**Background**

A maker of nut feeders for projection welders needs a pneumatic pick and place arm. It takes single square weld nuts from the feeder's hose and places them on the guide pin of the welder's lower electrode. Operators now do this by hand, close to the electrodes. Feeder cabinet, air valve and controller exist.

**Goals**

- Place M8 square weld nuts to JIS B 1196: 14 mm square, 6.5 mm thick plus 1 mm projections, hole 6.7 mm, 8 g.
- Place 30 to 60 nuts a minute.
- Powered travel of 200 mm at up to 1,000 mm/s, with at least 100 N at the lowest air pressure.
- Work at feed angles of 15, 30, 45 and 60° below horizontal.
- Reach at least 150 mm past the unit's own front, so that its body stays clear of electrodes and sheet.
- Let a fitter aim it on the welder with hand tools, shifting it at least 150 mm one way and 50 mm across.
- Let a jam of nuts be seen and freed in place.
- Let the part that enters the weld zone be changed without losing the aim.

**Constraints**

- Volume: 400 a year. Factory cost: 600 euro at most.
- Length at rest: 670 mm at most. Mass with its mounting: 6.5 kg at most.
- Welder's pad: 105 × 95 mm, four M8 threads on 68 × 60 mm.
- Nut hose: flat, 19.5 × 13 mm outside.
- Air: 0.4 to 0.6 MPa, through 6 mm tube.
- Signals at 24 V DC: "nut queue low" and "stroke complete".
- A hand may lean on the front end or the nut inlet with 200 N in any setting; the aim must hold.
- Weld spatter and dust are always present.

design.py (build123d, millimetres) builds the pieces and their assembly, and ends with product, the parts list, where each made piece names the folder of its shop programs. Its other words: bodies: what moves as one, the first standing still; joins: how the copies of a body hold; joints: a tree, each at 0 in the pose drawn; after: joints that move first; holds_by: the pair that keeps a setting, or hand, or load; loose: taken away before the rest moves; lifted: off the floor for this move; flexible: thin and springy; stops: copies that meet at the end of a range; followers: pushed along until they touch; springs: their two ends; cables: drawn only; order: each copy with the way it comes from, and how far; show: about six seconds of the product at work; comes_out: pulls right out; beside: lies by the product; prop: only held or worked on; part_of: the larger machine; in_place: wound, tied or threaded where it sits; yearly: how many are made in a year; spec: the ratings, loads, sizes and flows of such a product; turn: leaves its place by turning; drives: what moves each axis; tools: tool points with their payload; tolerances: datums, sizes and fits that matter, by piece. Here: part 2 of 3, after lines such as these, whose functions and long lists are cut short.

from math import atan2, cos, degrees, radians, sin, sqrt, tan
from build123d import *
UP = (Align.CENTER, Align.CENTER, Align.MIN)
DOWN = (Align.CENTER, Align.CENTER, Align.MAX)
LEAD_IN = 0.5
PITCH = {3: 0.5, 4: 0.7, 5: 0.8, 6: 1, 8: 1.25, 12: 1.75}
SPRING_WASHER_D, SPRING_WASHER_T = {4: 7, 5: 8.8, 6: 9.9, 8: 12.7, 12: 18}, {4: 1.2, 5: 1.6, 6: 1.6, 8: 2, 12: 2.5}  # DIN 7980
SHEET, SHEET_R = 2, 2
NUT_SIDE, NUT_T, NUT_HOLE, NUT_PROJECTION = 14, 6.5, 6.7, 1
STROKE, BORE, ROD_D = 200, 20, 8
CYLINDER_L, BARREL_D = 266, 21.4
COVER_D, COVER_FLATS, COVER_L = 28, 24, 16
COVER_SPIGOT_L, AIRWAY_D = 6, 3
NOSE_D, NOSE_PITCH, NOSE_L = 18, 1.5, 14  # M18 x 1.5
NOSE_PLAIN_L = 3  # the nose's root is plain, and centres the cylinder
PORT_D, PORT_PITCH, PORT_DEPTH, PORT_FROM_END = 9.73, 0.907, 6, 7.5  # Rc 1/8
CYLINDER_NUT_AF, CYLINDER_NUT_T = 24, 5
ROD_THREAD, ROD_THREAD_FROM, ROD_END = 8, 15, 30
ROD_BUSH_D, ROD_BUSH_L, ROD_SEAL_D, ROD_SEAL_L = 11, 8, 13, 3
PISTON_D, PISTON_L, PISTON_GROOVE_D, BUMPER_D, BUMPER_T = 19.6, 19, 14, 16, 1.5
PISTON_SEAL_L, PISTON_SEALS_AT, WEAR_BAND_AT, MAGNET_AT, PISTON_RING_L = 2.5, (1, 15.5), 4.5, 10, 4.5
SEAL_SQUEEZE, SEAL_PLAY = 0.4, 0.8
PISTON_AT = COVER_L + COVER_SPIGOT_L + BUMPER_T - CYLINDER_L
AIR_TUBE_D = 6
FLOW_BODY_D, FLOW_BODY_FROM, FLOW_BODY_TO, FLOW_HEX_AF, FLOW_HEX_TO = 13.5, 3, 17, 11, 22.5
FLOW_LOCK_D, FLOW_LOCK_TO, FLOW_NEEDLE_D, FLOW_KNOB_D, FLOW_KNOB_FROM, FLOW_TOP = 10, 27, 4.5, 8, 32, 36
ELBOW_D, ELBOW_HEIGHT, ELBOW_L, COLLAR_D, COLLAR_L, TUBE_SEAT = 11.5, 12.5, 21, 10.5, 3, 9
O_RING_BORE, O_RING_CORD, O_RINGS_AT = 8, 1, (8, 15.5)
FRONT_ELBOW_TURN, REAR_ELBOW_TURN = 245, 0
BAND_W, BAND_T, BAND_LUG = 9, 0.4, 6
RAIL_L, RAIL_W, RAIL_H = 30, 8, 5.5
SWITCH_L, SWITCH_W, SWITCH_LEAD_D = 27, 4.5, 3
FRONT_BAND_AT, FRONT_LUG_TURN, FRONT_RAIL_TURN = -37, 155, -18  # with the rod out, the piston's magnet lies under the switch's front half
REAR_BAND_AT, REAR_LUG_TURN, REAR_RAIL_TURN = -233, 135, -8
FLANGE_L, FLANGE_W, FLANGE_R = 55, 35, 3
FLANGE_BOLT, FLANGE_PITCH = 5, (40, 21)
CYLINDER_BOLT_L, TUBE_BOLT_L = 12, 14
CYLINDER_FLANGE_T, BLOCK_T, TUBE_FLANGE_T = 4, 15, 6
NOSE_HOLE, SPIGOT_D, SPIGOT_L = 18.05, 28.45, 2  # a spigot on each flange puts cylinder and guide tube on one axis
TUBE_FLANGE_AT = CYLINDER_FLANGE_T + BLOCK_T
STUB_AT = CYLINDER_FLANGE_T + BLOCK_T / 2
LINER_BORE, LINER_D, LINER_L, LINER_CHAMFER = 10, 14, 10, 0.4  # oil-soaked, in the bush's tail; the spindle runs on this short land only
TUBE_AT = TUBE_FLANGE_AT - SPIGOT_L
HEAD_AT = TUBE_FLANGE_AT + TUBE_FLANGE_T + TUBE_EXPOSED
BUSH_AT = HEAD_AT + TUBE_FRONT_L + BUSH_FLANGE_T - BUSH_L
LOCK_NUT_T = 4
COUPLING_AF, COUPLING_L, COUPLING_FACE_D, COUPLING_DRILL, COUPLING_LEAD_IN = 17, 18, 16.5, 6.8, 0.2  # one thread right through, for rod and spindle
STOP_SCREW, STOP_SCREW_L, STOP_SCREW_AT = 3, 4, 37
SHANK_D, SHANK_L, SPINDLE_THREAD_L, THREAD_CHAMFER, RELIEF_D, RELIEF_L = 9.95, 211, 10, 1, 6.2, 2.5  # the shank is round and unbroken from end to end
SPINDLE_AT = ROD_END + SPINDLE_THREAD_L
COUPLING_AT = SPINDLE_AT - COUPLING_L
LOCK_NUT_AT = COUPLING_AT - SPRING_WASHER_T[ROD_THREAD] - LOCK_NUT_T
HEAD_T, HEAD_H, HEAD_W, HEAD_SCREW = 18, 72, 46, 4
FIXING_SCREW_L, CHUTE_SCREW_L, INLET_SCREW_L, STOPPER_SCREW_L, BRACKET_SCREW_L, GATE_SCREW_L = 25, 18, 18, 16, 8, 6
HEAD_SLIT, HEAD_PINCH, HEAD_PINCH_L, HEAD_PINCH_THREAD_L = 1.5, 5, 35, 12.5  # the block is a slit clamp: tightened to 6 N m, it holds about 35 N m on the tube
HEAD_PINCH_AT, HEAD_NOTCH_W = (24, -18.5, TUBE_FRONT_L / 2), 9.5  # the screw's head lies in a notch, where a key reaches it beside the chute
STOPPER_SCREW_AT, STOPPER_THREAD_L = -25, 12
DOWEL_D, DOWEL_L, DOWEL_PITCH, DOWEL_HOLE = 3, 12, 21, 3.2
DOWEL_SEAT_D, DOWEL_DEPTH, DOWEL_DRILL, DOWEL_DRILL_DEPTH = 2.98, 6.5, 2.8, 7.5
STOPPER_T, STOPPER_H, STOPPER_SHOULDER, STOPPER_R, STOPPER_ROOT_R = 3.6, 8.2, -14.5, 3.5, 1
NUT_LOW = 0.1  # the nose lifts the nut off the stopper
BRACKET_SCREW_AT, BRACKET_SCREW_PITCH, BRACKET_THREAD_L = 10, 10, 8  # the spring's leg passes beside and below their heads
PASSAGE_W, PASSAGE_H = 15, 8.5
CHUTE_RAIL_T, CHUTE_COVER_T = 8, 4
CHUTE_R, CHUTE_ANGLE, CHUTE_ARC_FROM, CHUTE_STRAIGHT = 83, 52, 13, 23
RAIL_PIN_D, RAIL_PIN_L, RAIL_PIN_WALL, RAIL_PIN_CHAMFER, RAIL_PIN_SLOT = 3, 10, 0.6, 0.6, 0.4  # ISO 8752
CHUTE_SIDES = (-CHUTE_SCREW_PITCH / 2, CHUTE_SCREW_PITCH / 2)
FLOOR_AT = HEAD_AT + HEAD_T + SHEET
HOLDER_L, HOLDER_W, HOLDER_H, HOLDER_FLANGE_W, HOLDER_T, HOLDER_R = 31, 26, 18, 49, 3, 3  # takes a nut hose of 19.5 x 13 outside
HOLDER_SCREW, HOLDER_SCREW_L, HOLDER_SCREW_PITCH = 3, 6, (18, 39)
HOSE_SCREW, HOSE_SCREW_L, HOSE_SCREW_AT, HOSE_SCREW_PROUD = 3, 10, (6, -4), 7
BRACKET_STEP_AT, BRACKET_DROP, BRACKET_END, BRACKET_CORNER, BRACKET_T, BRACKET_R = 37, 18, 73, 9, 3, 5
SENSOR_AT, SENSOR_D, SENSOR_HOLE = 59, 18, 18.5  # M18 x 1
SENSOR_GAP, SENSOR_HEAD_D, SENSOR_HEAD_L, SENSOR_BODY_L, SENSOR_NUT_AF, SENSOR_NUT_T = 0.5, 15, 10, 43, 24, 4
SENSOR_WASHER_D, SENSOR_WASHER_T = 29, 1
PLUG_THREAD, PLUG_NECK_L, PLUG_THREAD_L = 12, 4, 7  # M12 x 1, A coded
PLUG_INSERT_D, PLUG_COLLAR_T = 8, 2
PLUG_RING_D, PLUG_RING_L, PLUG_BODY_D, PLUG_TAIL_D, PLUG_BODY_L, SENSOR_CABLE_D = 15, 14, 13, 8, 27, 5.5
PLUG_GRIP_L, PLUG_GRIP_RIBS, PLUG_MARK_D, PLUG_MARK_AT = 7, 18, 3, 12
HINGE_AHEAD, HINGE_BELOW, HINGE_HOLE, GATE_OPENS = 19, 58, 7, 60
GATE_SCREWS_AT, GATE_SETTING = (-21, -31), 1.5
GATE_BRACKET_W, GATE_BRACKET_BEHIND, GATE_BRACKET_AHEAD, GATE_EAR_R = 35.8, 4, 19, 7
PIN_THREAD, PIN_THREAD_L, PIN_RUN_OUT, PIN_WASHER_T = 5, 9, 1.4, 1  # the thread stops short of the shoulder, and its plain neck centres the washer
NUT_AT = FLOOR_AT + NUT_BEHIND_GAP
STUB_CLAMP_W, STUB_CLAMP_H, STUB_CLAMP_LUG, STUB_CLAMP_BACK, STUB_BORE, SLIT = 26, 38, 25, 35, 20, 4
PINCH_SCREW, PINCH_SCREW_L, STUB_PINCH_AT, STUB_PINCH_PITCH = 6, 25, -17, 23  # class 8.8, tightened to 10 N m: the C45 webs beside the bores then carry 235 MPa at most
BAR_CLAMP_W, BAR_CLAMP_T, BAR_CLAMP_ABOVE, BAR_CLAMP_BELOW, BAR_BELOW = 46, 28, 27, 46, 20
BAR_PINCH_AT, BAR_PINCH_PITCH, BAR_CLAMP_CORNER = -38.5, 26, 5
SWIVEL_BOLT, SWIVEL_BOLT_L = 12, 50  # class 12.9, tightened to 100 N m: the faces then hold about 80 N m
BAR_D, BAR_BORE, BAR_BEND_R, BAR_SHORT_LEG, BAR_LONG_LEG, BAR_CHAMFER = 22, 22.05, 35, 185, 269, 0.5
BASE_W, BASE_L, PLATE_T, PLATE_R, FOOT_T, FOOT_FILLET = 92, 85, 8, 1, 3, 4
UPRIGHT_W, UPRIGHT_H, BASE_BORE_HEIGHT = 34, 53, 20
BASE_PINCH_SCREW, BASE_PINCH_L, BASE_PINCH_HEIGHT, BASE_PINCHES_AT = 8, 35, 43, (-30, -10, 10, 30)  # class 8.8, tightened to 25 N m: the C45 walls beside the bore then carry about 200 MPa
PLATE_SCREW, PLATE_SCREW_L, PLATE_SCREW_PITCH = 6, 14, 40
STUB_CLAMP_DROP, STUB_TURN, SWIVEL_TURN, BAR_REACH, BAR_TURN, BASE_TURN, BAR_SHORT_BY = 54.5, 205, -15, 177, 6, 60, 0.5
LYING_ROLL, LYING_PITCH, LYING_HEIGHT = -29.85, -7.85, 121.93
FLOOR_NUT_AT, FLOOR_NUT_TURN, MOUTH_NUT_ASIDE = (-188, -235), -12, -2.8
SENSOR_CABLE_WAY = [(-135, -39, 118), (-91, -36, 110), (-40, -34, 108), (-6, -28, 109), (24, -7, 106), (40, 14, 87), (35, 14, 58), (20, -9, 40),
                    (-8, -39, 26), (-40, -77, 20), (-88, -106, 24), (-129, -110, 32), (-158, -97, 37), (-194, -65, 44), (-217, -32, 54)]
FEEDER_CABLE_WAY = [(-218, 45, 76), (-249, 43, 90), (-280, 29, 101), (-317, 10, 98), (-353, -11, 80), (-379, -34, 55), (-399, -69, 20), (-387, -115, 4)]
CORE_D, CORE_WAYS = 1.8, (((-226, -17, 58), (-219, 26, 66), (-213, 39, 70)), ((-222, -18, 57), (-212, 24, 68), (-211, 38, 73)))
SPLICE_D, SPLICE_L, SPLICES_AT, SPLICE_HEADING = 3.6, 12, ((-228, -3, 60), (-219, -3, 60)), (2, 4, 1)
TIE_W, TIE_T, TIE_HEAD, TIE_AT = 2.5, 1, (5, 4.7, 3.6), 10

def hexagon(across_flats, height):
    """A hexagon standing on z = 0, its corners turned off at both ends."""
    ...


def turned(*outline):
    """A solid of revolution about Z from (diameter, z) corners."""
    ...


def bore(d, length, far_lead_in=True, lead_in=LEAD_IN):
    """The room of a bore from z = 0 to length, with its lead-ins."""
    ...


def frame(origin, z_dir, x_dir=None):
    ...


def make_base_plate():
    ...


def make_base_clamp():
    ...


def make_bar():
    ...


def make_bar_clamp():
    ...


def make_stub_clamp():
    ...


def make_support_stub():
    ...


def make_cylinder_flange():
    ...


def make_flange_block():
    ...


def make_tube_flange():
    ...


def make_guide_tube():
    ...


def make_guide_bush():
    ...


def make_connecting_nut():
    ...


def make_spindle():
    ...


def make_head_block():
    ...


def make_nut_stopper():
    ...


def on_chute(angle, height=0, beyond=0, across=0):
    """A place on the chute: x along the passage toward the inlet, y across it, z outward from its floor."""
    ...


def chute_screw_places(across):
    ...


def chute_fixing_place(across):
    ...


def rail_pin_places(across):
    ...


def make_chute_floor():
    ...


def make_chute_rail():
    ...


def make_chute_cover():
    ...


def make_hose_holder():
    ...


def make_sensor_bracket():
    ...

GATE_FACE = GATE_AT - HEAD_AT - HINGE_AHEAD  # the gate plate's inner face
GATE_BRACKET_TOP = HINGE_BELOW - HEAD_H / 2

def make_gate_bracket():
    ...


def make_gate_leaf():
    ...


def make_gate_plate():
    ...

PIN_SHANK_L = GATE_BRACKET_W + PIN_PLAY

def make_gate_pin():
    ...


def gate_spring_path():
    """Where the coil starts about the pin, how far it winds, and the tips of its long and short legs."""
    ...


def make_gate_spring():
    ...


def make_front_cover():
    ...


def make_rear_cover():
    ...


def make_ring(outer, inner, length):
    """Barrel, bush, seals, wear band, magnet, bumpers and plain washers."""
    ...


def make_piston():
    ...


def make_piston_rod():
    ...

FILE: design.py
# ---- Flow control (bought). The port's face is z = 0, the tube comes in from +x.

def make_flow_stud():
    with BuildPart() as stud:
        with Locations((0, 0, FLOW_BODY_TO)):
            Cylinder(PORT_D / 2, FLOW_BODY_TO + PORT_DEPTH - 1, align=DOWN)
            add(hexagon(FLOW_HEX_AF, FLOW_HEX_TO - FLOW_BODY_TO))
        with Locations((0, 0, ELBOW_HEIGHT + AIRWAY_D)):
            Cylinder(AIRWAY_D / 2, FLOW_TOP, align=DOWN, mode=Mode.SUBTRACT)
        with Locations(frame((0, 0, ELBOW_HEIGHT), (1, 0, 0))):
            Cylinder(AIRWAY_D / 2, PORT_D, align=UP, mode=Mode.SUBTRACT)
        with Locations(*[(0, 0, at - 0.7 * O_RING_CORD) for at in O_RINGS_AT]):
            add(make_ring(PORT_D, PORT_D - 1.6 * O_RING_CORD, 1.4 * O_RING_CORD), mode=Mode.SUBTRACT)
        with Locations((0, 0, FLOW_HEX_TO)):
            Cylinder(FLOW_NEEDLE_D / 2, FLOW_HEX_TO - ELBOW_HEIGHT - AIRWAY_D, align=DOWN, mode=Mode.SUBTRACT)
    return stud.part


def make_o_ring():
    with BuildPart() as ring:
        Torus((O_RING_BORE + O_RING_CORD) / 2, O_RING_CORD / 2)
    return ring.part


def make_flow_needle():
    with BuildPart() as needle:
        with Locations((0, 0, FLOW_HEX_TO)):
            Cylinder(FLOW_LOCK_D / 2, FLOW_LOCK_TO - FLOW_HEX_TO, align=UP)  # lock nut
        with Locations((0, 0, FLOW_TOP)):
            Cylinder(FLOW_KNOB_D / 2, FLOW_TOP - FLOW_KNOB_FROM, align=DOWN)
        chamfer(needle.edges().filter_by(GeomType.CIRCLE), LEAD_IN)
        with Locations((0, 0, ELBOW_HEIGHT + AIRWAY_D)):
            Cylinder(FLOW_NEEDLE_D / 2, FLOW_KNOB_FROM - ELBOW_HEIGHT - AIRWAY_D, align=UP)
            Cone(0.3, AIRWAY_D / 2 - 0.3, AIRWAY_D - 1, align=DOWN)
    return needle.part


def make_flow_elbow():
    with BuildPart() as elbow:
        with Locations((0, 0, FLOW_BODY_FROM)):
            Cylinder(FLOW_BODY_D / 2, FLOW_BODY_TO - FLOW_BODY_FROM, align=UP)
        chamfer(elbow.edges().filter_by(GeomType.CIRCLE), 0.8)
        with Locations(frame((0, 0, ELBOW_HEIGHT), (1, 0, 0))):
            add(turned((0, 0), (ELBOW_D - 4, 0), (ELBOW_D - 4, TUBE_SEAT - 2), (ELBOW_D, TUBE_SEAT + 2), (ELBOW_D, ELBOW_L - 0.5), (ELBOW_D - 1, ELBOW_L), (0, ELBOW_L)))
            Cylinder(AIRWAY_D / 2, ELBOW_L, align=UP, mode=Mode.SUBTRACT)
        with Locations(frame((TUBE_SEAT, 0, ELBOW_HEIGHT), (1, 0, 0))):
            Cylinder(AIR_TUBE_D / 2 + 0.05, ELBOW_L, align=UP, mode=Mode.SUBTRACT)
        Cylinder(PORT_D / 2, FLOW_TOP, align=UP, mode=Mode.SUBTRACT)
        add(make_flow_collar(), mode=Mode.SUBTRACT)
    return elbow.part


def make_flow_collar():
    with BuildPart() as collar:
        with Locations(frame((ELBOW_L, 0, ELBOW_HEIGHT), (1, 0, 0))):
            add(turned((AIR_TUBE_D + 0.1, -5), (COLLAR_D - 2, -5), (COLLAR_D - 2, -4), (COLLAR_D - 3, -4), (COLLAR_D - 3, 1), (COLLAR_D, 1), (COLLAR_D, COLLAR_L), (AIR_TUBE_D + 0.1, COLLAR_L)))
    return collar.part


# ---- Cylinder switch with its band and rail (bought). The barrel's axis is z; lug and rail lie toward +x.

def make_switch_band():
    r = BARREL_D / 2
    with BuildPart() as band:
        with BuildSketch():
            Circle(r + BAND_T)
            with Locations((r + BAND_LUG / 2, 0)):  # lugs of the tension screw
                Rectangle(BAND_LUG, 4)
                Rectangle(BAND_LUG + 2, 4 - 4 * BAND_T, mode=Mode.SUBTRACT)
            Circle(r, mode=Mode.SUBTRACT)
        extrude(amount=BAND_W / 2, both=True)
        with Locations(frame((r + BAND_LUG / 2 + 0.4, 0, 0), (0, -1, 0))):
            Cylinder(1.5, 10)
            with Locations((0, 0, 2)):
                Cylinder(2.6, 2.4, align=UP)
    return band.part


def make_switch_rail():
    with BuildPart() as rail:
        with Locations((BARREL_D / 2 + BAND_T, 0, 0)):
            Box(RAIL_H, RAIL_W, RAIL_L, align=(Align.MIN, Align.CENTER, Align.CENTER))
        chamfer(rail.edges().filter_by(Axis.Z).group_by(Axis.X)[-1], 0.8)
        with Locations((BARREL_D / 2 + BAND_T + 1, 0, 0)):
            Box(RAIL_H, SWITCH_W, RAIL_L, align=(Align.MIN, Align.CENTER, Align.CENTER), mode=Mode.SUBTRACT)
    return rail.part


SWITCH_AXIS = BARREL_D / 2 + BAND_T + 1 + SWITCH_W / 2


def make_cylinder_switch():
    with BuildPart() as switch:
        with Locations((SWITCH_AXIS, 0, 0)):
            Box(SWITCH_W, SWITCH_W, SWITCH_L)
        with Locations(*[frame((SWITCH_AXIS + SWITCH_W / 2, 0, z), (1, 0, 0)) for z in (SWITCH_L / 2 - 3, 3)]):  # set screw and lamp
            Cylinder(1.3, 1.2, mode=Mode.SUBTRACT)
    return switch.part


# ---- Nut sensor and its plug (bought). The sensing face is z = 0 and looks toward +z.

PLUG_AT = -SENSOR_BODY_L - PLUG_NECK_L


def make_sensor_barrel():
    with BuildPart() as barrel:
        with Locations((0, 0, -SENSOR_HEAD_L)):
            Cylinder(SENSOR_D / 2, SENSOR_BODY_L - SENSOR_HEAD_L, align=DOWN)
        chamfer(barrel.edges().filter_by(GeomType.CIRCLE), 0.6)
        with Locations((0, 0, -SENSOR_BODY_L)):
            Cylinder(PLUG_THREAD / 2, PLUG_NECK_L + PLUG_THREAD_L, align=DOWN)
    return barrel.part


def make_sensor_head():
    with BuildPart() as head:
        Cylinder(SENSOR_HEAD_D / 2, SENSOR_HEAD_L, align=DOWN)
        fillet(head.edges().sort_by(Axis.Z)[-1], 0.6)
    return head.part


def make_plug_ring():
    with BuildPart() as ring:
        Cylinder(PLUG_RING_D / 2, PLUG_RING_L, align=DOWN)
        chamfer(ring.edges().filter_by(GeomType.CIRCLE), 0.8)
        with PolarLocations(PLUG_RING_D / 2 + 0.3, 16):
            Cylinder(0.8, PLUG_RING_L, align=DOWN, mode=Mode.SUBTRACT)
        Cylinder(PLUG_THREAD / 2, PLUG_THREAD_L + PLUG_COLLAR_T, align=DOWN, mode=Mode.SUBTRACT)
        Cylinder(PLUG_INSERT_D / 2 + 0.05, PLUG_RING_L, align=DOWN, mode=Mode.SUBTRACT)
    return ring.part


def make_plug_body():
    with BuildPart() as body:
        add(turned((0, 0), (PLUG_BODY_D, 0), (PLUG_BODY_D, -PLUG_GRIP_L), (PLUG_BODY_D - 2, -10), (PLUG_TAIL_D, -PLUG_BODY_L), (0, -PLUG_BODY_L)))
        with Locations((0, 0, -1)):  # ribbed grip
            with PolarLocations(PLUG_BODY_D / 2, PLUG_GRIP_RIBS):
                Box(0.8, 0.8, PLUG_GRIP_L + 1, align=DOWN, mode=Mode.SUBTRACT)
        with Locations(frame((0, 0, -PLUG_MARK_AT), (1, 0, 0))):  # a pip on the side of the key
            Cylinder(PLUG_MARK_D / 2, PLUG_BODY_D / 2 - 0.5, align=UP)
        Cylinder(PLUG_INSERT_D / 2, PLUG_RING_L - PLUG_THREAD_L, align=UP)
        with Locations((0, 0, PLUG_RING_L - PLUG_THREAD_L)):  # the ring draws this collar against the sensor
            Cylinder(PLUG_THREAD / 2 - 0.6, PLUG_COLLAR_T, align=DOWN)
        with Locations(*[(0, 0, z - PLUG_BODY_L) for z in (2, 5, 8)]):  # grooves of the bend relief
            add(make_ring(PLUG_BODY_D, PLUG_TAIL_D - 1, 1), mode=Mode.SUBTRACT)
    return body.part


# ---- Standard parts and the work

def shank(d, length):
    end = min(0.12 * d, 0.6)
    return turned((0, 0), (d, 0), (d, end - length), (d - 2 * end, -length), (0, -length))


def socket(across_flats, top, depth):
    with BuildPart(mode=Mode.PRIVATE) as key:
        with BuildSketch(Plane.XY.offset(top)):
            RegularPolygon(across_flats / 2, 6, major_radius=False)
        extrude(amount=-depth)
    return key.part


def make_cap_screw(d, length):
    head, key = {3: (5.5, 2.5), 4: (7, 3), 5: (8.5, 4), 6: (10, 5), 8: (13, 6), 12: (18, 10)}[d]
    with BuildPart() as screw:
        Cylinder(head / 2, d, align=UP)
        chamfer(screw.edges().sort_by(Axis.Z)[-1], d / 10)
        add(shank(d, length))
        add(socket(key, d, 0.55 * d), mode=Mode.SUBTRACT)
    return screw.part


def make_countersunk_screw(d, length):
    with BuildPart() as screw:
        Cone(d / 2, 1.12 * d, 0.62 * d, align=DOWN)
        add(shank(d, length))
        add(socket({4: 2.5, 6: 4}[d], 0, 0.44 * d), mode=Mode.SUBTRACT)
    return screw.part


def make_round_head_screw(d, length):
    head, height, key = {3: (5.6, 2.4, 2), 4: (7.6, 2.2, 2.5)}[d]
    with BuildPart() as screw:
        Cylinder(head / 2, height, align=UP)
        fillet(screw.edges().sort_by(Axis.Z)[-1], 0.8 * height)
        add(shank(d, length))
        add(socket(key, height, 0.6 * height), mode=Mode.SUBTRACT)
    return screw.part


def make_flange_bolt(length):
    with BuildPart() as bolt:
        add(hexagon(8, 3.5))
        add(shank(FLANGE_BOLT, length))
    return bolt.part


def make_nut(d, across_flats, height):
    with BuildPart() as nut:
        add(hexagon(across_flats, height))
        Cylinder(d / 2, height, align=UP, mode=Mode.SUBTRACT)
    return nut.part


def make_spring_washer(d):
    outer, thickness = SPRING_WASHER_D[d], SPRING_WASHER_T[d]
    with BuildPart() as washer:
        add(make_ring(outer, d + 0.2, thickness))
        with Locations(Location((outer / 2, 0, thickness / 2), (30, 0, 0))):
            Box(outer, 0.3, 4 * thickness, mode=Mode.SUBTRACT)
    return washer.part


def make_dowel():
    with BuildPart() as dowel:
        Cylinder(DOWEL_D / 2, DOWEL_L, align=UP)
        chamfer(dowel.edges().filter_by(GeomType.CIRCLE), 0.3)
    return dowel.part


def make_rail_pin():
    with BuildPart() as pin:
        Cylinder(RAIL_PIN_D / 2, RAIL_PIN_L, align=UP)
        chamfer(pin.edges().filter_by(GeomType.CIRCLE), RAIL_PIN_CHAMFER, RAIL_PIN_WALL / 2)
        Cylinder(RAIL_PIN_D / 2 - RAIL_PIN_WALL, RAIL_PIN_L, align=UP, mode=Mode.SUBTRACT)
        with Locations((0, RAIL_PIN_D / 2, 0)):
            Box(RAIL_PIN_SLOT, RAIL_PIN_D, RAIL_PIN_L, align=UP, mode=Mode.SUBTRACT)
    return pin.part


def make_bush_liner():
    with BuildPart() as liner:
        add(make_ring(LINER_D, LINER_BORE, LINER_L))
        chamfer(liner.edges().filter_by(GeomType.CIRCLE), LINER_CHAMFER)
    return liner.part


def make_splice():
    with BuildPart() as splice:
        add(make_ring(SPLICE_D, CORE_D + 0.1, SPLICE_L))
        with Locations((0, 0, SPLICE_L / 2)):  # wire stop
            Cylinder(SPLICE_D / 2, 1)
    return splice.part


def make_cable_tie():
    r = SENSOR_CABLE_D / 2 + 0.1
    with BuildPart() as tie:
        with Locations((r + TIE_HEAD[2] / 2, 0, 0)):
            Box(TIE_HEAD[2], TIE_HEAD[0], TIE_HEAD[1])
        fillet(tie.edges().filter_by(Axis.X), TIE_T)
        with BuildSketch():
            Circle(r + TIE_T)
            Circle(r, mode=Mode.SUBTRACT)
        extrude(amount=TIE_W / 2, both=True)
    return tie.part


def make_weld_nut():
    with BuildPart() as nut:
        with BuildSketch() as outline:
            Rectangle(NUT_SIDE, NUT_SIDE)
            chamfer(outline.vertices(), 1)
        extrude(amount=NUT_T)
        with Locations((0, 0, NUT_T)):
            with GridLocations(NUT_SIDE - 4, NUT_SIDE - 4, 2, 2):
                Cone(1.8, 1, NUT_PROJECTION, align=UP)
        add(bore(NUT_HOLE, NUT_T), mode=Mode.SUBTRACT)
    return nut.part


# ---- Places. The feed unit's frame: x along the stroke from the cylinder's shoulder, y toward the chute, z toward the ports.

UNIT = Pos(0, 0, LYING_HEIGHT) * Rot(0, LYING_PITCH, 0) * Rot(LYING_ROLL, 0, 0) * Rot(0, 0, 180)


def on_axis(x):
    """A place on the feed axis for a round piece: its z along the stroke, its x toward the chute."""
    return UNIT * frame((x, 0, 0), (1, 0, 0), (0, 1, 0))


def on_washer(d):
    return Pos(0, 0, SPRING_WASHER_T[d])


STUB = UNIT * frame((STUB_AT, 0, -FLANGE_W / 2), (0, 0, -1), (1, 0, 0))
STUB_CLAMP = UNIT * Pos(STUB_AT, 0, -STUB_CLAMP_DROP) * Rot(0, 0, STUB_TURN)
BAR_CLAMP = STUB_CLAMP * Pos(0, STUB_CLAMP_BACK, 0) * Rot(0, SWIVEL_TURN, 0)
BAR = BAR_CLAMP * Pos(-BAR_REACH, BAR_CLAMP_T / 2, -BAR_BELOW) * Rot(BAR_TURN, 0, 0)
BASE = BAR * Pos(0, BASE_L / 2 - BAR_SHORT_LEG - BAR_SHORT_BY, 0) * Rot(0, BASE_TURN, 0) * Pos(0, 0, -BASE_BORE_HEIGHT)
CHUTE = UNIT * Pos(FLOOR_AT, 0, 0)
INLET = CHUTE * on_chute(CHUTE_ANGLE, -SHEET, CHUTE_STRAIGHT)
SENSOR = INLET * Pos(SENSOR_AT, 0, -SENSOR_GAP)
HINGE = UNIT * Pos(HEAD_AT + HINGE_AHEAD, -HINGE_BELOW, 0)
FRONT_PORT = UNIT * Pos(-PORT_FROM_END, 0, COVER_FLATS / 2) * Rot(0, 0, FRONT_ELBOW_TURN)
REAR_PORT = UNIT * Pos(PORT_FROM_END - CYLINDER_L, 0, COVER_FLATS / 2) * Rot(0, 0, REAR_ELBOW_TURN)
FRONT_RAIL = on_axis(FRONT_BAND_AT) * Rot(0, 0, FRONT_RAIL_TURN)
REAR_RAIL = on_axis(REAR_BAND_AT) * Rot(0, 0, REAR_RAIL_TURN)
SPLICES = [frame(at, SPLICE_HEADING) for at in SPLICES_AT]
FLIP = Rot(180, 0, 0)
SIDES = (-1, 1)


def heading(points, at):
    """The direction of a cable at one point of its way."""
    before, here, after = (Vector(points[min(max(i, 0), len(points) - 1)]) for i in (at - 1, at, at + 1))
    if at in (0, len(points) - 1):
        return (after - before).normalized()
    return ((here - before).normalized() * (after - here).length + (after - here).normalized() * (here - before).length).normalized()


if __name__ == "__main__":
    flange_bolts = GridLocations(*FLANGE_PITCH, 2, 2).locations
    holder_screws = GridLocations(*HOLDER_SCREW_PITCH, 2, 2).locations
    chute_rail, rail_pin, dowel, weld_nut = make_chute_rail(), make_rail_pin(), make_dowel(), make_weld_nut()
    cylinder_bolt, tube_bolt = make_flange_bolt(CYLINDER_BOLT_L), make_flange_bolt(TUBE_BOLT_L)
    pinch_screw, base_pinch_screw = make_cap_screw(PINCH_SCREW, PINCH_SCREW_L), make_cap_screw(BASE_PINCH_SCREW, BASE_PINCH_L)
    plate_screw, chute_fixing = make_countersunk_screw(PLATE_SCREW, PLATE_SCREW_L), make_round_head_screw(HEAD_SCREW, FIXING_SCREW_L)
    chute_screw, inlet_screw, bracket_screw = (make_cap_screw(HEAD_SCREW, length) for length in (CHUTE_SCREW_L, INLET_SCREW_L, BRACKET_SCREW_L))
    holder_screw, gate_screw = make_cap_screw(HOLDER_SCREW, HOLDER_SCREW_L), make_round_head_screw(HEAD_SCREW, GATE_SCREW_L)
    washer = {d: make_spring_washer(d) for d in SPRING_WASHER_D}
    sensor_nut = make_nut(SENSOR_D, SENSOR_NUT_AF, SENSOR_NUT_T)
    piston_seal, bumper = make_ring(BORE + 2 * SEAL_SQUEEZE, PISTON_GROOVE_D, PISTON_SEAL_L - SEAL_PLAY), make_ring(BUMPER_D, ROD_D, BUMPER_T)
    flow_stud, flow_needle, flow_elbow, flow_collar = make_flow_stud(), make_flow_needle(), make_flow_elbow(), make_flow_collar()
    switch_band, switch_rail, splice, o_ring = make_switch_band(), make_switch_rail(), make_splice(), make_o_ring()
    tied = heading(SENSOR_CABLE_WAY, TIE_AT)
    washer_seat = sqrt((CHUTE_R - SHEET) ** 2 - (SPRING_WASHER_D[HEAD_SCREW] / 2) ** 2) - CHUTE_R  # a washer's rim on the hollow side of the chute
    base_pinches = [BASE * frame((-UPRIGHT_W / 2, at, BASE_PINCH_HEIGHT), (-1, 0, 0)) for at in BASE_PINCHES_AT]
    cross_pinches = [*[BAR_CLAMP * frame((side * BAR_PINCH_PITCH / 2, 0, BAR_PINCH_AT), (0, -1, 0)) for side in SIDES],
                     *[STUB_CLAMP * frame((STUB_CLAMP_W / 2, STUB_PINCH_AT, side * STUB_PINCH_PITCH / 2), (1, 0, 0)) for side in SIDES]]
    swivel = BAR_CLAMP * frame((0, BAR_CLAMP_T, 0), (0, 1, 0))
    cylinder_bolts = [on_axis(0) * place * FLIP for place in flange_bolts]
    tube_bolts = [on_axis(TUBE_FLANGE_AT + TUBE_FLANGE_T) * place for place in flange_bolts]
    chute_screws = [CHUTE * chute_screw_places(across)[0] * Pos(0, 0, washer_seat) * FLIP for across in CHUTE_SIDES]
    pin_washer = HINGE * Pos(0, 0, PIN_SHANK_L - GATE_BRACKET_W / 2)

    assembly = Compound(children=[
        BASE * Pos(0, 0, -PLATE_T) * make_base_plate(),  # Base plate-1
        BASE * make_base_clamp(),  # Base clamp-1
        *[BASE * Pos(0, side * PLATE_SCREW_PITCH / 2, -PLATE_T) * FLIP * plate_screw for side in SIDES],  # Plate screw
        *[place * washer[BASE_PINCH_SCREW] for place in base_pinches],  # Spring washer M8
        *[place * on_washer(BASE_PINCH_SCREW) * base_pinch_screw for place in base_pinches],  # Base pinch screw
        BAR * make_bar(),  # Bar-1
        BAR_CLAMP * make_bar_clamp(),  # Bar clamp-1
        STUB_CLAMP * make_stub_clamp(),  # Stub clamp-1
        *[place * washer[PINCH_SCREW] for place in cross_pinches],  # Spring washer M6
        *[place * on_washer(PINCH_SCREW) * pinch_screw for place in cross_pinches],  # Pinch screw
        swivel * washer[SWIVEL_BOLT],  # Spring washer M12-1
        swivel * on_washer(SWIVEL_BOLT) * make_cap_screw(SWIVEL_BOLT, SWIVEL_BOLT_L),  # Swivel bolt-1
        STUB * make_support_stub(),  # Support stub-1
        on_axis(0) * make_cylinder_flange(),  # Cylinder flange-1
        on_axis(CYLINDER_FLANGE_T) * make_flange_block(),  # Flange block-1
        on_axis(TUBE_FLANGE_AT) * make_tube_flange(),  # Tube flange-1
        *[place * washer[FLANGE_BOLT] for place in (*cylinder_bolts, *tube_bolts)],  # Spring washer M5
        *[place * on_washer(FLANGE_BOLT) * cylinder_bolt for place in cylinder_bolts],  # Cylinder bolt
        *[place * on_washer(FLANGE_BOLT) * tube_bolt for place in tube_bolts],  # Tube bolt
        on_axis(TUBE_AT) * make_guide_tube(),  # Guide tube-1
        on_axis(BUSH_AT) * make_guide_bush(),  # Guide bush-1
        on_axis(BUSH_AT) * make_bush_liner(),  # Bush liner-1
        on_axis(0) * make_front_cover(),  # Cylinder front cover-1
        on_axis(COVER_L - CYLINDER_L) * make_ring(BARREL_D, BORE, CYLINDER_L - 2 * COVER_L),  # Cylinder barrel-1
        on_axis(-CYLINDER_L) * Rot(0, 180, 0) * make_rear_cover(),  # Cylinder rear cover-1
        on_axis(0) * make_ring(ROD_BUSH_D, ROD_D + 0.06, ROD_BUSH_L),  # Rod bush-1
        on_axis(ROD_BUSH_L + 1 + SEAL_PLAY / 2) * make_ring(ROD_SEAL_D, ROD_D - 2 * SEAL_SQUEEZE, ROD_SEAL_L - SEAL_PLAY),  # Rod seal-1
        on_axis(0) * make_piston_rod(),  # Piston rod-1
        on_axis(PISTON_AT) * make_piston(),  # Piston-1
        *[on_axis(PISTON_AT + at + SEAL_PLAY / 2) * piston_seal for at in PISTON_SEALS_AT],  # Piston seal
        on_axis(PISTON_AT + WEAR_BAND_AT) * make_ring(BORE - 0.08, PISTON_GROOVE_D, PISTON_RING_L),  # Wear band-1
        on_axis(PISTON_AT + MAGNET_AT) * make_ring(PISTON_D - 0.4, PISTON_GROOVE_D, PISTON_RING_L),  # Piston magnet-1
        *[on_axis(PISTON_AT + at) * bumper for at in (-BUMPER_T, PISTON_L)],  # Bumper
        on_axis(CYLINDER_FLANGE_T + SPIGOT_L) * make_nut(NOSE_D, CYLINDER_NUT_AF, CYLINDER_NUT_T),  # Cylinder nut, thread lock-1
        on_axis(LOCK_NUT_AT) * make_nut(ROD_THREAD, 13, LOCK_NUT_T),  # Rod lock nut-1
        on_axis(LOCK_NUT_AT + LOCK_NUT_T) * washer[ROD_THREAD],  # Spring washer M8-5
        on_axis(COUPLING_AT) * Rot(0, 0, -90) * make_connecting_nut(),  # Connecting nut-1
        UNIT * frame((STOP_SCREW_AT, COUPLING_AF / 2, 0), (0, 1, 0)) * make_cap_screw(STOP_SCREW, STOP_SCREW_L),  # Rotation stop screw, thread lock-1
        on_axis(SPINDLE_AT) * make_spindle(),  # Spindle-1
        *[port * flow_stud for port in (FRONT_PORT, REAR_PORT)],  # Flow control stud
        *[port * flow_needle for port in (FRONT_PORT, REAR_PORT)],  # Flow control needle
        *[port * Pos(0, 0, at) * o_ring for port in (FRONT_PORT, REAR_PORT) for at in O_RINGS_AT],  # Elbow seal
        FRONT_PORT * flow_elbow,  # Front elbow-1
        FRONT_PORT * flow_collar,  # Front collar-1
        REAR_PORT * flow_elbow,  # Rear elbow-1
        REAR_PORT * flow_collar,  # Rear collar-1
        *[on_axis(at) * Rot(0, 0, turn) * switch_band for at, turn in ((FRONT_BAND_AT, FRONT_LUG_TURN), (REAR_BAND_AT, REAR_LUG_TURN))],  # Switch band
        *[rail * switch_rail for rail in (FRONT_RAIL, REAR_RAIL)],  # Switch rail
        FRONT_RAIL * make_cylinder_switch(),  # Cylinder switch-1
        on_axis(HEAD_AT) * make_head_block(),  # Head block-1
        on_axis(HEAD_AT) * frame(HEAD_PINCH_AT, (1, 0, 0)) * make_cap_screw(HEAD_PINCH, HEAD_PINCH_L),  # Head pinch screw-1
        *[on_axis(HEAD_AT + HEAD_T - DOWEL_DEPTH) * Pos(STOPPER_SCREW_AT, side * DOWEL_PITCH / 2, 0) * dowel for side in SIDES],  # Dowel
        on_axis(FLOOR_AT) * make_nut_stopper(),  # Nut stopper-1
        on_axis(FLOOR_AT + STOPPER_T) * Pos(STOPPER_SCREW_AT, 0, 0) * make_countersunk_screw(HEAD_SCREW, STOPPER_SCREW_L),  # Stopper screw, thread lock-1
        CHUTE * make_chute_floor(),  # Chute floor-1
        *[CHUTE * Pos(0, 0, across) * chute_rail for across in CHUTE_SIDES],  # Chute rail
        *[CHUTE * place * Pos(0, 0, -SHEET) * rail_pin for across in CHUTE_SIDES for place in rail_pin_places(across)],  # Rail pin
        CHUTE * make_chute_cover(),  # Chute cover-1
        *[CHUTE * chute_fixing_place(across) * Pos(0, 0, PASSAGE_H + CHUTE_COVER_T) * chute_fixing for across in CHUTE_SIDES],  # Chute fixing screw, thread lock
        *[place * washer[HEAD_SCREW] for place in chute_screws],  # Spring washer M4
        *[place * on_washer(HEAD_SCREW) * chute_screw for place in chute_screws],  # Chute screw
        *[CHUTE * chute_screw_places(across)[1] * Pos(0, 0, -SHEET - BRACKET_T) * FLIP * inlet_screw for across in CHUTE_SIDES],  # Inlet screw, thread lock
        INLET * make_sensor_bracket(),  # Sensor bracket-1
        INLET * make_hose_holder(),  # Hose holder-1
        *[INLET * Pos(HOLDER_L / 2, 0, -BRACKET_T) * place * FLIP * holder_screw for place in holder_screws],  # Holder screw, thread lock
        INLET * Pos(*HOSE_SCREW_AT, HOLDER_H + HOSE_SCREW_PROUD) * make_round_head_screw(HOSE_SCREW, HOSE_SCREW_L),  # Hose screw-1
        INLET * Pos(*HOSE_SCREW_AT, HOLDER_H) * make_nut(HOSE_SCREW, 5.5, 2.4),  # Hose screw nut-1
        SENSOR * make_sensor_head(),  # Sensor head-1
        SENSOR * make_sensor_barrel(),  # Sensor barrel-1
        INLET * Pos(SENSOR_AT, 0, -BRACKET_DROP) * Rot(0, 0, 30) * sensor_nut,  # Sensor nut-1

        INLET * Pos(SENSOR_AT, 0, -BRACKET_DROP - BRACKET_T) * FLIP * make_ring(SENSOR_WASHER_D, SENSOR_HOLE, SENSOR_WASHER_T),  # Sensor washer-1
        INLET * Pos(SENSOR_AT, 0, -BRACKET_DROP - BRACKET_T - SENSOR_WASHER_T) * Rot(0, 0, 30) * FLIP * sensor_nut,  # Sensor nut-2
        SENSOR * Pos(0, 0, PLUG_AT) * make_plug_ring(),  # Plug ring-1
        SENSOR * Pos(0, 0, PLUG_AT - PLUG_RING_L) * make_plug_body(),  # Plug body-1
        HINGE * make_gate_bracket(),  # Gate bracket-1
        *[HINGE * frame((BRACKET_SCREW_AT - HINGE_AHEAD, GATE_BRACKET_TOP - SHEET, side * BRACKET_SCREW_PITCH / 2), (0, -1, 0)) * bracket_screw for side in SIDES],  # Bracket screw, thread lock
        HINGE * make_gate_leaf(),  # Gate leaf-1
        HINGE * make_gate_plate(),  # Gate plate-1
        *[HINGE * frame((GATE_FACE + SHEET, HINGE_BELOW + at, 0), (1, 0, 0)) * gate_screw for at in GATE_SCREWS_AT],  # Gate screw, thread lock
        HINGE * make_gate_spring(),  # Gate spring-1
        HINGE * Pos(0, 0, -GATE_BRACKET_W / 2) * make_gate_pin(),  # Gate pin-1
        pin_washer * make_ring(10, 5.3, PIN_WASHER_T),  # Pin washer-1
        pin_washer * Pos(0, 0, PIN_WASHER_T) * washer[PIN_THREAD],  # Spring washer M5-9
        pin_washer * Pos(0, 0, PIN_WASHER_T) * on_washer(PIN_THREAD) * make_nut(PIN_THREAD, 8, 4.7),  # Lock nut, thread lock-1
        *[place * splice for place in SPLICES],  # Splice
        frame(SENSOR_CABLE_WAY[TIE_AT], tied, Vector(0, 0, 1).cross(tied)) * make_cable_tie(),  # Cable tie-1
        on_axis(NUT_AT) * Pos(-NUT_LOW, 0, 0) * weld_nut,  # Weld nut-1
        INLET * frame((HOLDER_L, MOUTH_NUT_ASIDE, NUT_SIDE / 2), (-1, 0, 0), (0, 1, 0)) * weld_nut,  # Stray nut-1
        Pos(*FLOOR_NUT_AT) * Rot(0, 0, FLOOR_NUT_TURN) * weld_nut,  # Stray nut-2
    ])


def made(folder, material, finish, **more):
    return {"folder": folder, "material": material, "finish": finish, **more}


def part_of(unit, material, finish, grams, *threads):
    return {"bought": unit, "material": material, "finish": finish, "grams": grams, **({"threads": list(threads)} if threads else {})}


def spring_washer(d, finish, grams):
    return part_of(f"spring lock washer M{d}, DIN 7980, square section", "spring steel", finish, grams)


def thread(male, d, pitch, start, end):
    return {"male": male, "d": d, "pitch": pitch, "from": list(start), "to": list(end)}


def along_z(male, d, pitch, start, end):
    return thread(male, d, pitch, (0, 0, start), (0, 0, end))


def fit(d, size, at, **more):
    return {"at": list(at), "d": d, "size": size, **more}


def limits(*features):
    return {"general": "ISO 2768-mK", "features": list(features)}


def spot(place, *point):
    return [round(v, 3) for v in (place * Pos(*point)).position]


def way(place, *direction):
    return [round(v, 6) for v in ((place * Pos(*direction)).position - place.position).normalized()]


def copies(name, first, last):
    return [f"{name}-{number}" for number in range(first, last + 1)]


def put(what, place, direction, travel):
    return {"put": [what] if isinstance(what, str) else what, "from": way(place, *direction), "travel": travel}


def cable(d, finish, points, lying=(), start=None, end=None):
    """A cable that goes with the feed unit, but for those of its points that stay where they lie."""
    directions = [heading(points, at) for at in range(len(points))]
    directions[0], directions[-1] = Vector(start or directions[0]), Vector(end or directions[-1])
    return {"d": d, "finish": finish, "through": [
        ["base" if at in lying else "feed unit", [round(v, 2) for v in point], [round(v, 3) for v in direction.normalized()]]
        for at, (point, direction) in enumerate(zip(points, directions))]}


def air_tube(port, finish, points):
    return cable(AIR_TUBE_D, finish, [spot(port, at, 0, ELBOW_HEIGHT) for at in (TUBE_SEAT, ELBOW_L + COLLAR_L + 2)] + points, range(4, len(points) + 2))


def cores(side, splice, points):
    """One core of the sensor's cable up to its splice, and the feeder's core beyond it."""
    toward, along = tuple(heading(SENSOR_CABLE_WAY, len(SENSOR_CABLE_WAY) - 1)), way(splice, *Z)
    sensor_end, feeder_end = Vector(SENSOR_CABLE_WAY[-1]) + Vector(1, 0.6) * side, Vector(FEEDER_CABLE_WAY[0]) + Vector(0, 0, side)
    return [cable(CORE_D, "black plastic", [tuple(sensor_end), points[0], spot(splice, 0, 0, 0), spot(splice, 0, 0, SPLICE_L / 2 - 1)], (), toward, along),
            cable(CORE_D, "black plastic", [spot(splice, 0, 0, SPLICE_L / 2 + 1), spot(splice, 0, 0, SPLICE_L), *points[1:], tuple(feeder_end)], (), along, (-2, 1, 1))]


X, Y, Z, BACK_X, BACK_Y, BACK_Z = (1, 0, 0), (0, 1, 0), (0, 0, 1), (-1, 0, 0), (0, -1, 0), (0, 0, -1)
CYLINDER_BODY = ["Cylinder front cover-1", "Cylinder barrel-1", "Cylinder rear cover-1", "Rod bush-1", "Rod seal-1"]
CYLINDER_ROD = ["Piston rod-1", "Piston-1", *copies("Piston seal", 1, 2), "Wear band-1", "Piston magnet-1", *copies("Bumper", 1, 2)]
FRONT_FLOW_CONTROL = ["Flow control stud-1", "Flow control needle-1", "Front elbow-1", "Front collar-1", *copies("Elbow seal", 1, 2)]
REAR_FLOW_CONTROL = ["Flow control stud-2", "Flow control needle-2", "Rear elbow-1", "Rear collar-1", *copies("Elbow seal", 3, 4)]
CYLINDER = "round air cylinder 20 x 200, double acting, magnetic piston, short rod end, 188 N at 6 bar, up to 1000 mm/s, bumpers for 0.27 J"
FLOW_CONTROL = "elbow flow control valve R1/8, 6 mm tube, meter-out, 10 bar"
SWITCH_MOUNT = "switch band clamp with rail for a 20 mm cylinder"
SENSOR_UNIT = "inductive proximity sensor M18, unshielded, 14 mm range, two-wire 24 V DC 100 mA, M12 connector"
WELD_NUT = "square weld nut M8, JIS B 1196"
PLUG = "moulded cable socket M12 A, straight, 4 A"
NEEDLE_THREAD = (FLOW_HEX_TO, ELBOW_HEIGHT + AIRWAY_D)
PORT_THREAD = thread(False, PORT_D, PORT_PITCH, (0, COVER_FLATS / 2, -PORT_FROM_END), (0, COVER_FLATS / 2 - PORT_DEPTH, -PORT_FROM_END))
STEEL, CLAMP_STEEL, SHEET_STEEL, BLACK, BLACKENED, PLATED = "mild steel S235", "steel C45", "steel DC01", "black paint", "blackened steel", "zinc steel"
TUBE_STEEL = "structural steel S355"

product = {
    "name": "Weld nut feed unit, single-axis pneumatic spear type",
    "yearly": 400,
    "pieces": {
        "Base plate": made("base_plate", STEEL, "#a5cbec paint"),
        "Base clamp": made("base_clamp", CLAMP_STEEL, BLACK),
        "Bar": made("bar", STEEL, PLATED),
        "Bar clamp": made("bar_clamp", CLAMP_STEEL, BLACKENED),
        "Stub clamp": made("stub_clamp", CLAMP_STEEL, BLACKENED),
        "Support stub": made("support_stub", STEEL, PLATED),
        "Cylinder flange": made("cylinder_flange", STEEL, PLATED),
        "Flange block": made("flange_block", STEEL, PLATED),
        "Tube flange": made("tube_flange", STEEL, PLATED),
        "Guide tube": made("guide_tube", TUBE_STEEL, PLATED, inside=BLACKENED),  # the plating does not reach the bore, which stays bare and dark
        "Guide bush": made("guide_bush", "aluminium 6061-T6", "aluminium"),
        "Connecting nut": made("connecting_nut", "free-cutting steel 11SMnPb30", BLACKENED, threads=[along_z(False, ROD_THREAD, PITCH[ROD_THREAD], COUPLING_L, 0)]),
        "Spindle": made("spindle", "alloy steel 42CrMo4", "steel", threads=[along_z(True, ROD_THREAD, PITCH[ROD_THREAD], -RELIEF_L, -SPINDLE_THREAD_L)]),
        "Head block": made("head_block", "aluminium 6061-T6", "aluminium"),
        "Nut stopper": made("nut_stopper", "tool steel O1", BLACKENED),
        "Chute floor": made("chute_floor", SHEET_STEEL, BLACKENED),
        "Chute rail": made("chute_rail", STEEL, BLACKENED),
        "Chute cover": made("chute_cover", STEEL, BLACKENED),
        "Hose holder": made("hose_holder", STEEL, BLACKENED, threads=[thread(False, HOSE_SCREW, PITCH[HOSE_SCREW], (*HOSE_SCREW_AT, HOLDER_H), (*HOSE_SCREW_AT, HOLDER_H - HOLDER_T))]),
        "Sensor bracket": made("sensor_bracket", "structural steel S355", BLACKENED),
        "Gate bracket": made("gate_bracket", SHEET_STEEL, BLACKENED),
        "Gate leaf": made("gate_leaf", STEEL, BLACKENED),
        "Gate plate": made("gate_plate", "steel C45", BLACKENED),
        "Gate pin": made("gate_pin", "steel C45", BLACKENED),
        "Gate spring": made("gate_spring", "stainless spring steel 301", "stainless steel", flexible=True),
        "Cylinder front cover": part_of(CYLINDER, "aluminium", "aluminium", 30, PORT_THREAD, along_z(True, NOSE_D, NOSE_PITCH, NOSE_PLAIN_L, NOSE_L)),
        "Cylinder rear cover": part_of(CYLINDER, "aluminium", "aluminium", 34, PORT_THREAD),
        "Cylinder barrel": part_of(CYLINDER, "stainless steel 304", "stainless steel", 84),
        "Rod bush": part_of(CYLINDER, "sintered bronze", "bronze", 2.5),
        "Rod seal": part_of(CYLINDER, "rubber NBR", "black rubber", 0.3),
        "Piston rod": part_of(CYLINDER, "stainless steel", "chrome", 110, along_z(True, ROD_THREAD, PITCH[ROD_THREAD], ROD_THREAD_FROM, ROD_END)),
        "Piston": part_of(CYLINDER, "aluminium", "aluminium", 7),
        "Piston seal": part_of(CYLINDER, "rubber NBR", "black rubber", 0.5),
        "Wear band": part_of(CYLINDER, "acetal (POM)", "white plastic", 1),
        "Piston magnet": part_of(CYLINDER, "bonded ferrite", "dark grey plastic", 2),
        "Bumper": part_of(CYLINDER, "urethane rubber", "#d9a441 rubber", 0.3),
        "Cylinder nut, thread lock": part_of("thin hexagon nut M18x1.5, hexagon 24, 5 thick", "steel", PLATED, 9, along_z(False, NOSE_D, NOSE_PITCH, 0, CYLINDER_NUT_T)),
        "Flow control stud": part_of(FLOW_CONTROL, "brass", "nickel", 14, along_z(True, PORT_D, PORT_PITCH, 0, 1 - PORT_DEPTH), along_z(False, FLOW_NEEDLE_D, 0.5, *NEEDLE_THREAD)),
        "Flow control needle": part_of(FLOW_CONTROL, "brass", "nickel", 6, along_z(True, FLOW_NEEDLE_D, 0.5, *NEEDLE_THREAD)),
        "Elbow seal": part_of(FLOW_CONTROL, "rubber NBR", "black rubber", 0.03),
        "Front elbow": part_of(FLOW_CONTROL, "pbt", "#3b527f plastic", 3),
        "Front collar": part_of(FLOW_CONTROL, "pom", "#8c3040 plastic", 0.2),
        "Rear elbow": part_of(FLOW_CONTROL, "pbt", "#262a38 plastic", 3),
        "Rear collar": part_of(FLOW_CONTROL, "pom", "black plastic", 0.2),
        "Switch band": {**part_of(SWITCH_MOUNT, "stainless steel", "stainless steel", 3), "flexible": True},
        "Switch rail": part_of(SWITCH_MOUNT, "stainless steel", "stainless steel", 5),
        "Cylinder switch": part_of("reed cylinder switch, two-wire 24 V DC 50 mA, with 3 m lead", "pbt", "light grey plastic", 2),
        "Sensor head": part_of(SENSOR_UNIT, "pbt", "#5c5e66 plastic", 4),
        "Sensor barrel": part_of(SENSOR_UNIT, "nickel-plated brass", "#565866 paint", 36, along_z(True, SENSOR_D, 1, -SENSOR_HEAD_L, -SENSOR_BODY_L), along_z(True, PLUG_THREAD, 1, PLUG_AT, PLUG_AT - PLUG_THREAD_L)),
        "Sensor nut": part_of("thin panel nut M18x1, hexagon 24, 4 thick, brass", "brass", "nickel", 8, along_z(False, SENSOR_D, 1, 0, SENSOR_NUT_T)),
        "Sensor washer": part_of("toothed lock washer 18.5 x 29 x 1", "steel", BLACKENED, 3),
        "Plug ring": part_of(PLUG, "brass", "nickel", 8, along_z(False, PLUG_THREAD, 1, 0, -PLUG_THREAD_L)),
        "Plug body": part_of(PLUG, "pvc", "black plastic", 5),
        "Bush liner": part_of("sintered bronze bush 10 x 14 x 10", "sintered bronze SINT-A50, oil-soaked", "bronze", 5),
        "Rail pin": {**part_of("slotted spring pin ISO 8752 3 x 10, heavy duty, 6.32 kN", "spring steel", BLACKENED, 0.3), "flexible": True},
        "Plate screw": {"bought": "ISO10642 M6x14"},
        "Spring washer M4": spring_washer(4, BLACKENED, 0.2),
        "Spring washer M5": spring_washer(5, PLATED, 0.5),
        "Spring washer M6": spring_washer(6, BLACKENED, 0.6),
        "Spring washer M8": spring_washer(8, BLACKENED, 1),
        "Spring washer M12": spring_washer(12, BLACKENED, 2.7),
        "Base pinch screw": {"bought": "ISO4762 M8x35", "finish": BLACKENED},
        "Pinch screw": {"bought": "ISO4762 M6x25", "finish": BLACKENED},
        "Swivel bolt": {"bought": "ISO4762 M12x50", "finish": BLACKENED},
        "Cylinder bolt": {"bought": "ISO4017 M5x12", "finish": PLATED},
        "Tube bolt": {"bought": "ISO4017 M5x14", "finish": PLATED},
        "Rod lock nut": {"bought": "ISO4035 M8"},
        "Rotation stop screw, thread lock": {"bought": "ISO4762 M3x4", "finish": PLATED},
        "Head pinch screw": {"bought": "ISO4762 M5x35", "finish": BLACKENED},
        "Lock nut, thread lock": {"bought": "ISO4032 M5", "finish": BLACKENED},
        "Dowel": {"bought": "ISO2338 3x12"},
        "Stopper screw, thread lock": {"bought": "ISO10642 M4x16", "finish": BLACKENED},
        "Chute fixing screw, thread lock": {"bought": "ISO7380 M4x25", "finish": PLATED},
        "Chute screw": {"bought": "ISO4762 M4x18", "finish": BLACKENED},
        "Inlet screw, thread lock": {"bought": "ISO4762 M4x18", "finish": BLACKENED},
        "Holder screw, thread lock": {"bought": "ISO4762 M3x6", "finish": BLACKENED},
        "Hose screw": {"bought": "ISO7045 M3x10", "finish": PLATED},
        "Hose screw nut": {"bought": "ISO4032 M3", "finish": BLACKENED},
        "Bracket screw, thread lock": {"bought": "ISO4762 M4x8", "finish": BLACKENED},
        "Gate screw, thread lock": {"bought": "ISO7380 M4x6", "finish": BLACKENED},
        "Pin washer": {"bought": "ISO7089 M5", "finish": BLACKENED},
        "Splice": part_of("insulated crimp butt splice for 0.5 mm2 wire, 3.6 x 12", "tinned copper in a pa6 sleeve", "grey plastic", 0.4),
        "Cable tie": {**part_of("cable tie 2.5 x 100", "pa6", "black plastic", 0.2), "flexible": True},
        "Weld nut": part_of(WELD_NUT, "steel", "steel", 8),
        "Stray nut": {**part_of(WELD_NUT, "steel", "steel", 8), "prop": True},
    },
    "bodies": {
        "base": ["Base plate-1", "Base clamp-1", *copies("Plate screw", 1, 2), *copies("Spring washer M8", 1, 4), *copies("Base pinch screw", 1, 4)],
        "bar": ["Bar-1"],
        "bar clamp": ["Bar clamp-1", *copies("Spring washer M6", 1, 2), *copies("Pinch screw", 1, 2)],
        "stub clamp": ["Stub clamp-1", *copies("Spring washer M6", 3, 4), *copies("Pinch screw", 3, 4), "Spring washer M12-1", "Swivel bolt-1"],
        "feed unit": [
            "Support stub-1", "Cylinder flange-1", "Flange block-1", "Tube flange-1", "Guide tube-1", "Guide bush-1", "Bush liner-1",
            *copies("Cylinder bolt", 1, 4), *copies("Tube bolt", 1, 4), *copies("Spring washer M5", 1, 9), *copies("Spring washer M4", 1, 2),
            *CYLINDER_BODY, "Cylinder nut, thread lock-1", *FRONT_FLOW_CONTROL, *REAR_FLOW_CONTROL, *copies("Switch band", 1, 2), *copies("Switch rail", 1, 2), "Cylinder switch-1",
            "Head block-1", "Head pinch screw-1", *copies("Dowel", 1, 2), "Nut stopper-1", "Stopper screw, thread lock-1",
            "Chute floor-1", *copies("Chute rail", 1, 2), *copies("Rail pin", 1, 4), "Chute cover-1", *copies("Chute fixing screw, thread lock", 1, 2), *copies("Chute screw", 1, 2), *copies("Inlet screw, thread lock", 1, 2),
            "Sensor bracket-1", "Hose holder-1", *copies("Holder screw, thread lock", 1, 4), "Hose screw-1", "Hose screw nut-1",
            "Sensor head-1", "Sensor barrel-1", *copies("Sensor nut", 1, 2), "Sensor washer-1", "Plug ring-1", "Plug body-1",
            *copies("Splice", 1, 2),  # they hang in the cable
            "Gate bracket-1", *copies("Bracket screw, thread lock", 1, 2), "Gate pin-1", "Pin washer-1", "Lock nut, thread lock-1", "Gate spring-1",
        ],
        "spindle": [*CYLINDER_ROD, "Rod lock nut-1", "Spring washer M8-5", "Connecting nut-1", "Rotation stop screw, thread lock-1", "Spindle-1"],
        "gate": ["Gate leaf-1", "Gate plate-1", *copies("Gate screw, thread lock", 1, 2)],
        "nut": ["Weld nut-1"],
        "stray nut": ["Stray nut-1"],
    },
    "joins": [
        ["Support stub-1", "Flange block-1", "weld"],  # TIG, the bevel filled, with fillets of 4 along the block's edge; the block is faced and bored afterwards
        ["Guide tube-1", "Tube flange-1", "solder"],  # silver braze, by torch; the flange's face and spigot are cut afterwards, true to the tube
        *[[dowel, "Head block-1", "press"] for dowel in copies("Dowel", 1, 2)],
        ["Bush liner-1", "Guide bush-1", "press"],
        ["Guide bush-1", "Guide tube-1", "press"],
        ["Head block-1", "Guide tube-1", "clamp"],
        *[[pin, piece, "press"] for at, pin in enumerate(copies("Rail pin", 1, 4)) for piece in ("Chute floor-1", f"Chute rail-{at // 2 + 1}")],
        ["Spindle-1", "Connecting nut-1", "glue"],  # screwed home at 5 N m, with a thread lock that a key undoes
        *[[band, "Cylinder barrel-1", "clamp"] for band in copies("Switch band", 1, 2)],
        ["Cylinder switch-1", "Switch rail-1", "clamp"],
        # inside the bought units
        *[[band, rail, "weld"] for band, rail in zip(copies("Switch band", 1, 2), copies("Switch rail", 1, 2))],  # spot welds
        *[["Cylinder barrel-1", cover, "crimp"] for cover in ("Cylinder front cover-1", "Cylinder rear cover-1")],
        ["Piston-1", "Piston rod-1", "glue"],  # threaded and bonded
        ["Rod bush-1", "Cylinder front cover-1", "press"],
        *[[f"{end} elbow-1", stud, "press"] for end, stud in zip(("Front", "Rear"), copies("Flow control stud", 1, 2))],  # captive, and free to swivel on the seals
        ["Sensor head-1", "Sensor barrel-1", "glue"],  # potted
    ],
    "joints": [
        # The four clamps are set by hand, with their screws eased. A full turn of the bar clamp needs the unit square to the bar.
        {"name": "base clamp", "type": "turn-slide", "on": "base", "moves": "bar", "at": spot(BASE, 0, 0, BASE_BORE_HEIGHT), "axis": way(BAR, *Y),
         "range": {"slide": [-66.5, 90], "turn": [-180, 180]}, "holds_by": ["Base clamp-1", "Bar-1"], "comes_out": True, "lifted": True},
        {"name": "bar clamp", "type": "turn-slide", "on": "bar", "moves": "bar clamp", "at": spot(BAR, BAR_REACH, 0, 0), "axis": way(BAR, *X),
         "range": {"slide": [-120.5, 120], "turn": [-180, 180]}, "after": {"stub.turn": 65}, "holds_by": ["Bar clamp-1", "Bar-1"], "comes_out": True, "lifted": True},
        {"name": "swivel", "type": "hinge", "on": "bar clamp", "moves": "stub clamp", "at": spot(BAR_CLAMP, 0, 0, 0), "axis": way(BAR_CLAMP, *Y),
         "range": [-35, 128], "holds_by": ["Stub clamp-1", "Bar clamp-1"], "lifted": True},
        {"name": "stub", "type": "turn-slide", "on": "stub clamp", "moves": "feed unit", "at": spot(STUB_CLAMP, 0, 0, 0), "axis": way(UNIT, *Z),
         "range": {"slide": [-18, 60], "turn": [-180, 180]}, "holds_by": ["Stub clamp-1", "Support stub-1"], "comes_out": True, "lifted": True},
        {"name": "feed", "type": "slide", "on": "feed unit", "moves": "spindle", "at": spot(UNIT, HEAD_AT, 0, 0), "axis": way(UNIT, *X), "range": [0, STROKE]},
        {"name": "gate", "type": "hinge", "on": "feed unit", "moves": "gate", "at": spot(HINGE, 0, 0, 0), "axis": way(HINGE, *BACK_Z), "range": [0, GATE_OPENS]},
        # The spindle's shoulder pushes the nut, and the nut the gate; it rides on the nose and has no track of its own
        {"name": "nut", "type": "slide", "on": "feed unit", "moves": "nut", "at": spot(UNIT, FLOOR_AT, 0, 0), "axis": way(UNIT, *X), "range": [0, STROKE], "loose": True, "after": {"gate": GATE_OPENS}},
        {"name": "stray nut", "type": "slide", "on": "feed unit", "moves": "stray nut", "at": spot(INLET, HOLDER_L, 0, 0), "axis": way(INLET, *X), "range": [0, 8], "loose": True},
    ],
    "stops": [
        {"joint": "feed", "at": 0, "between": ["Bumper-1", "Cylinder rear cover-1"]},
        {"joint": "feed", "at": STROKE, "between": ["Bumper-2", "Cylinder front cover-1"]},
        {"joint": "gate", "at": 0, "between": ["Gate plate-1", "Chute rail-1"]},
        {"joint": "gate", "at": GATE_OPENS, "between": ["Gate leaf-1", "Nut stopper-1"]},
    ],
    "followers": [
        {"joint": "gate", "between": ["Gate plate-1", "Weld nut-1", "Spindle-1"], "toward": -1},
    ],
    "springs": [{"copy": "Gate spring-1", "from": ["feed unit", spot(HINGE, *gate_spring_path()[2])], "to": ["gate", spot(HINGE, *gate_spring_path()[3])]}],
    # Forces at 4 and 6 bar. Its inertia keeps the nut on the nose over the 103 mm beyond the gate. The front flow control is set to
    # 750 mm/s out at feed angles of 15 and 30 degrees, 900 at 45 and 1000 at 60: the nut slides 42 at most, on a nose of 52.5. Back: 750.
    # Both strokes end on the cylinder's own bumpers, with 0.15 J at most (0.3 kg at 1000 mm/s); nothing strikes the bush or the head.
    "drives": [{"joint": "feed", "by": ["Cylinder barrel-1", "Piston rod-1"], "rated": 126, "peak": 188, "speed": 1000}],
    "tools": [{"on": "Spindle-1", "at": spot(UNIT, SPINDLE_AT + SHANK_L, 0, 0), "payload_kg": 0.008}],
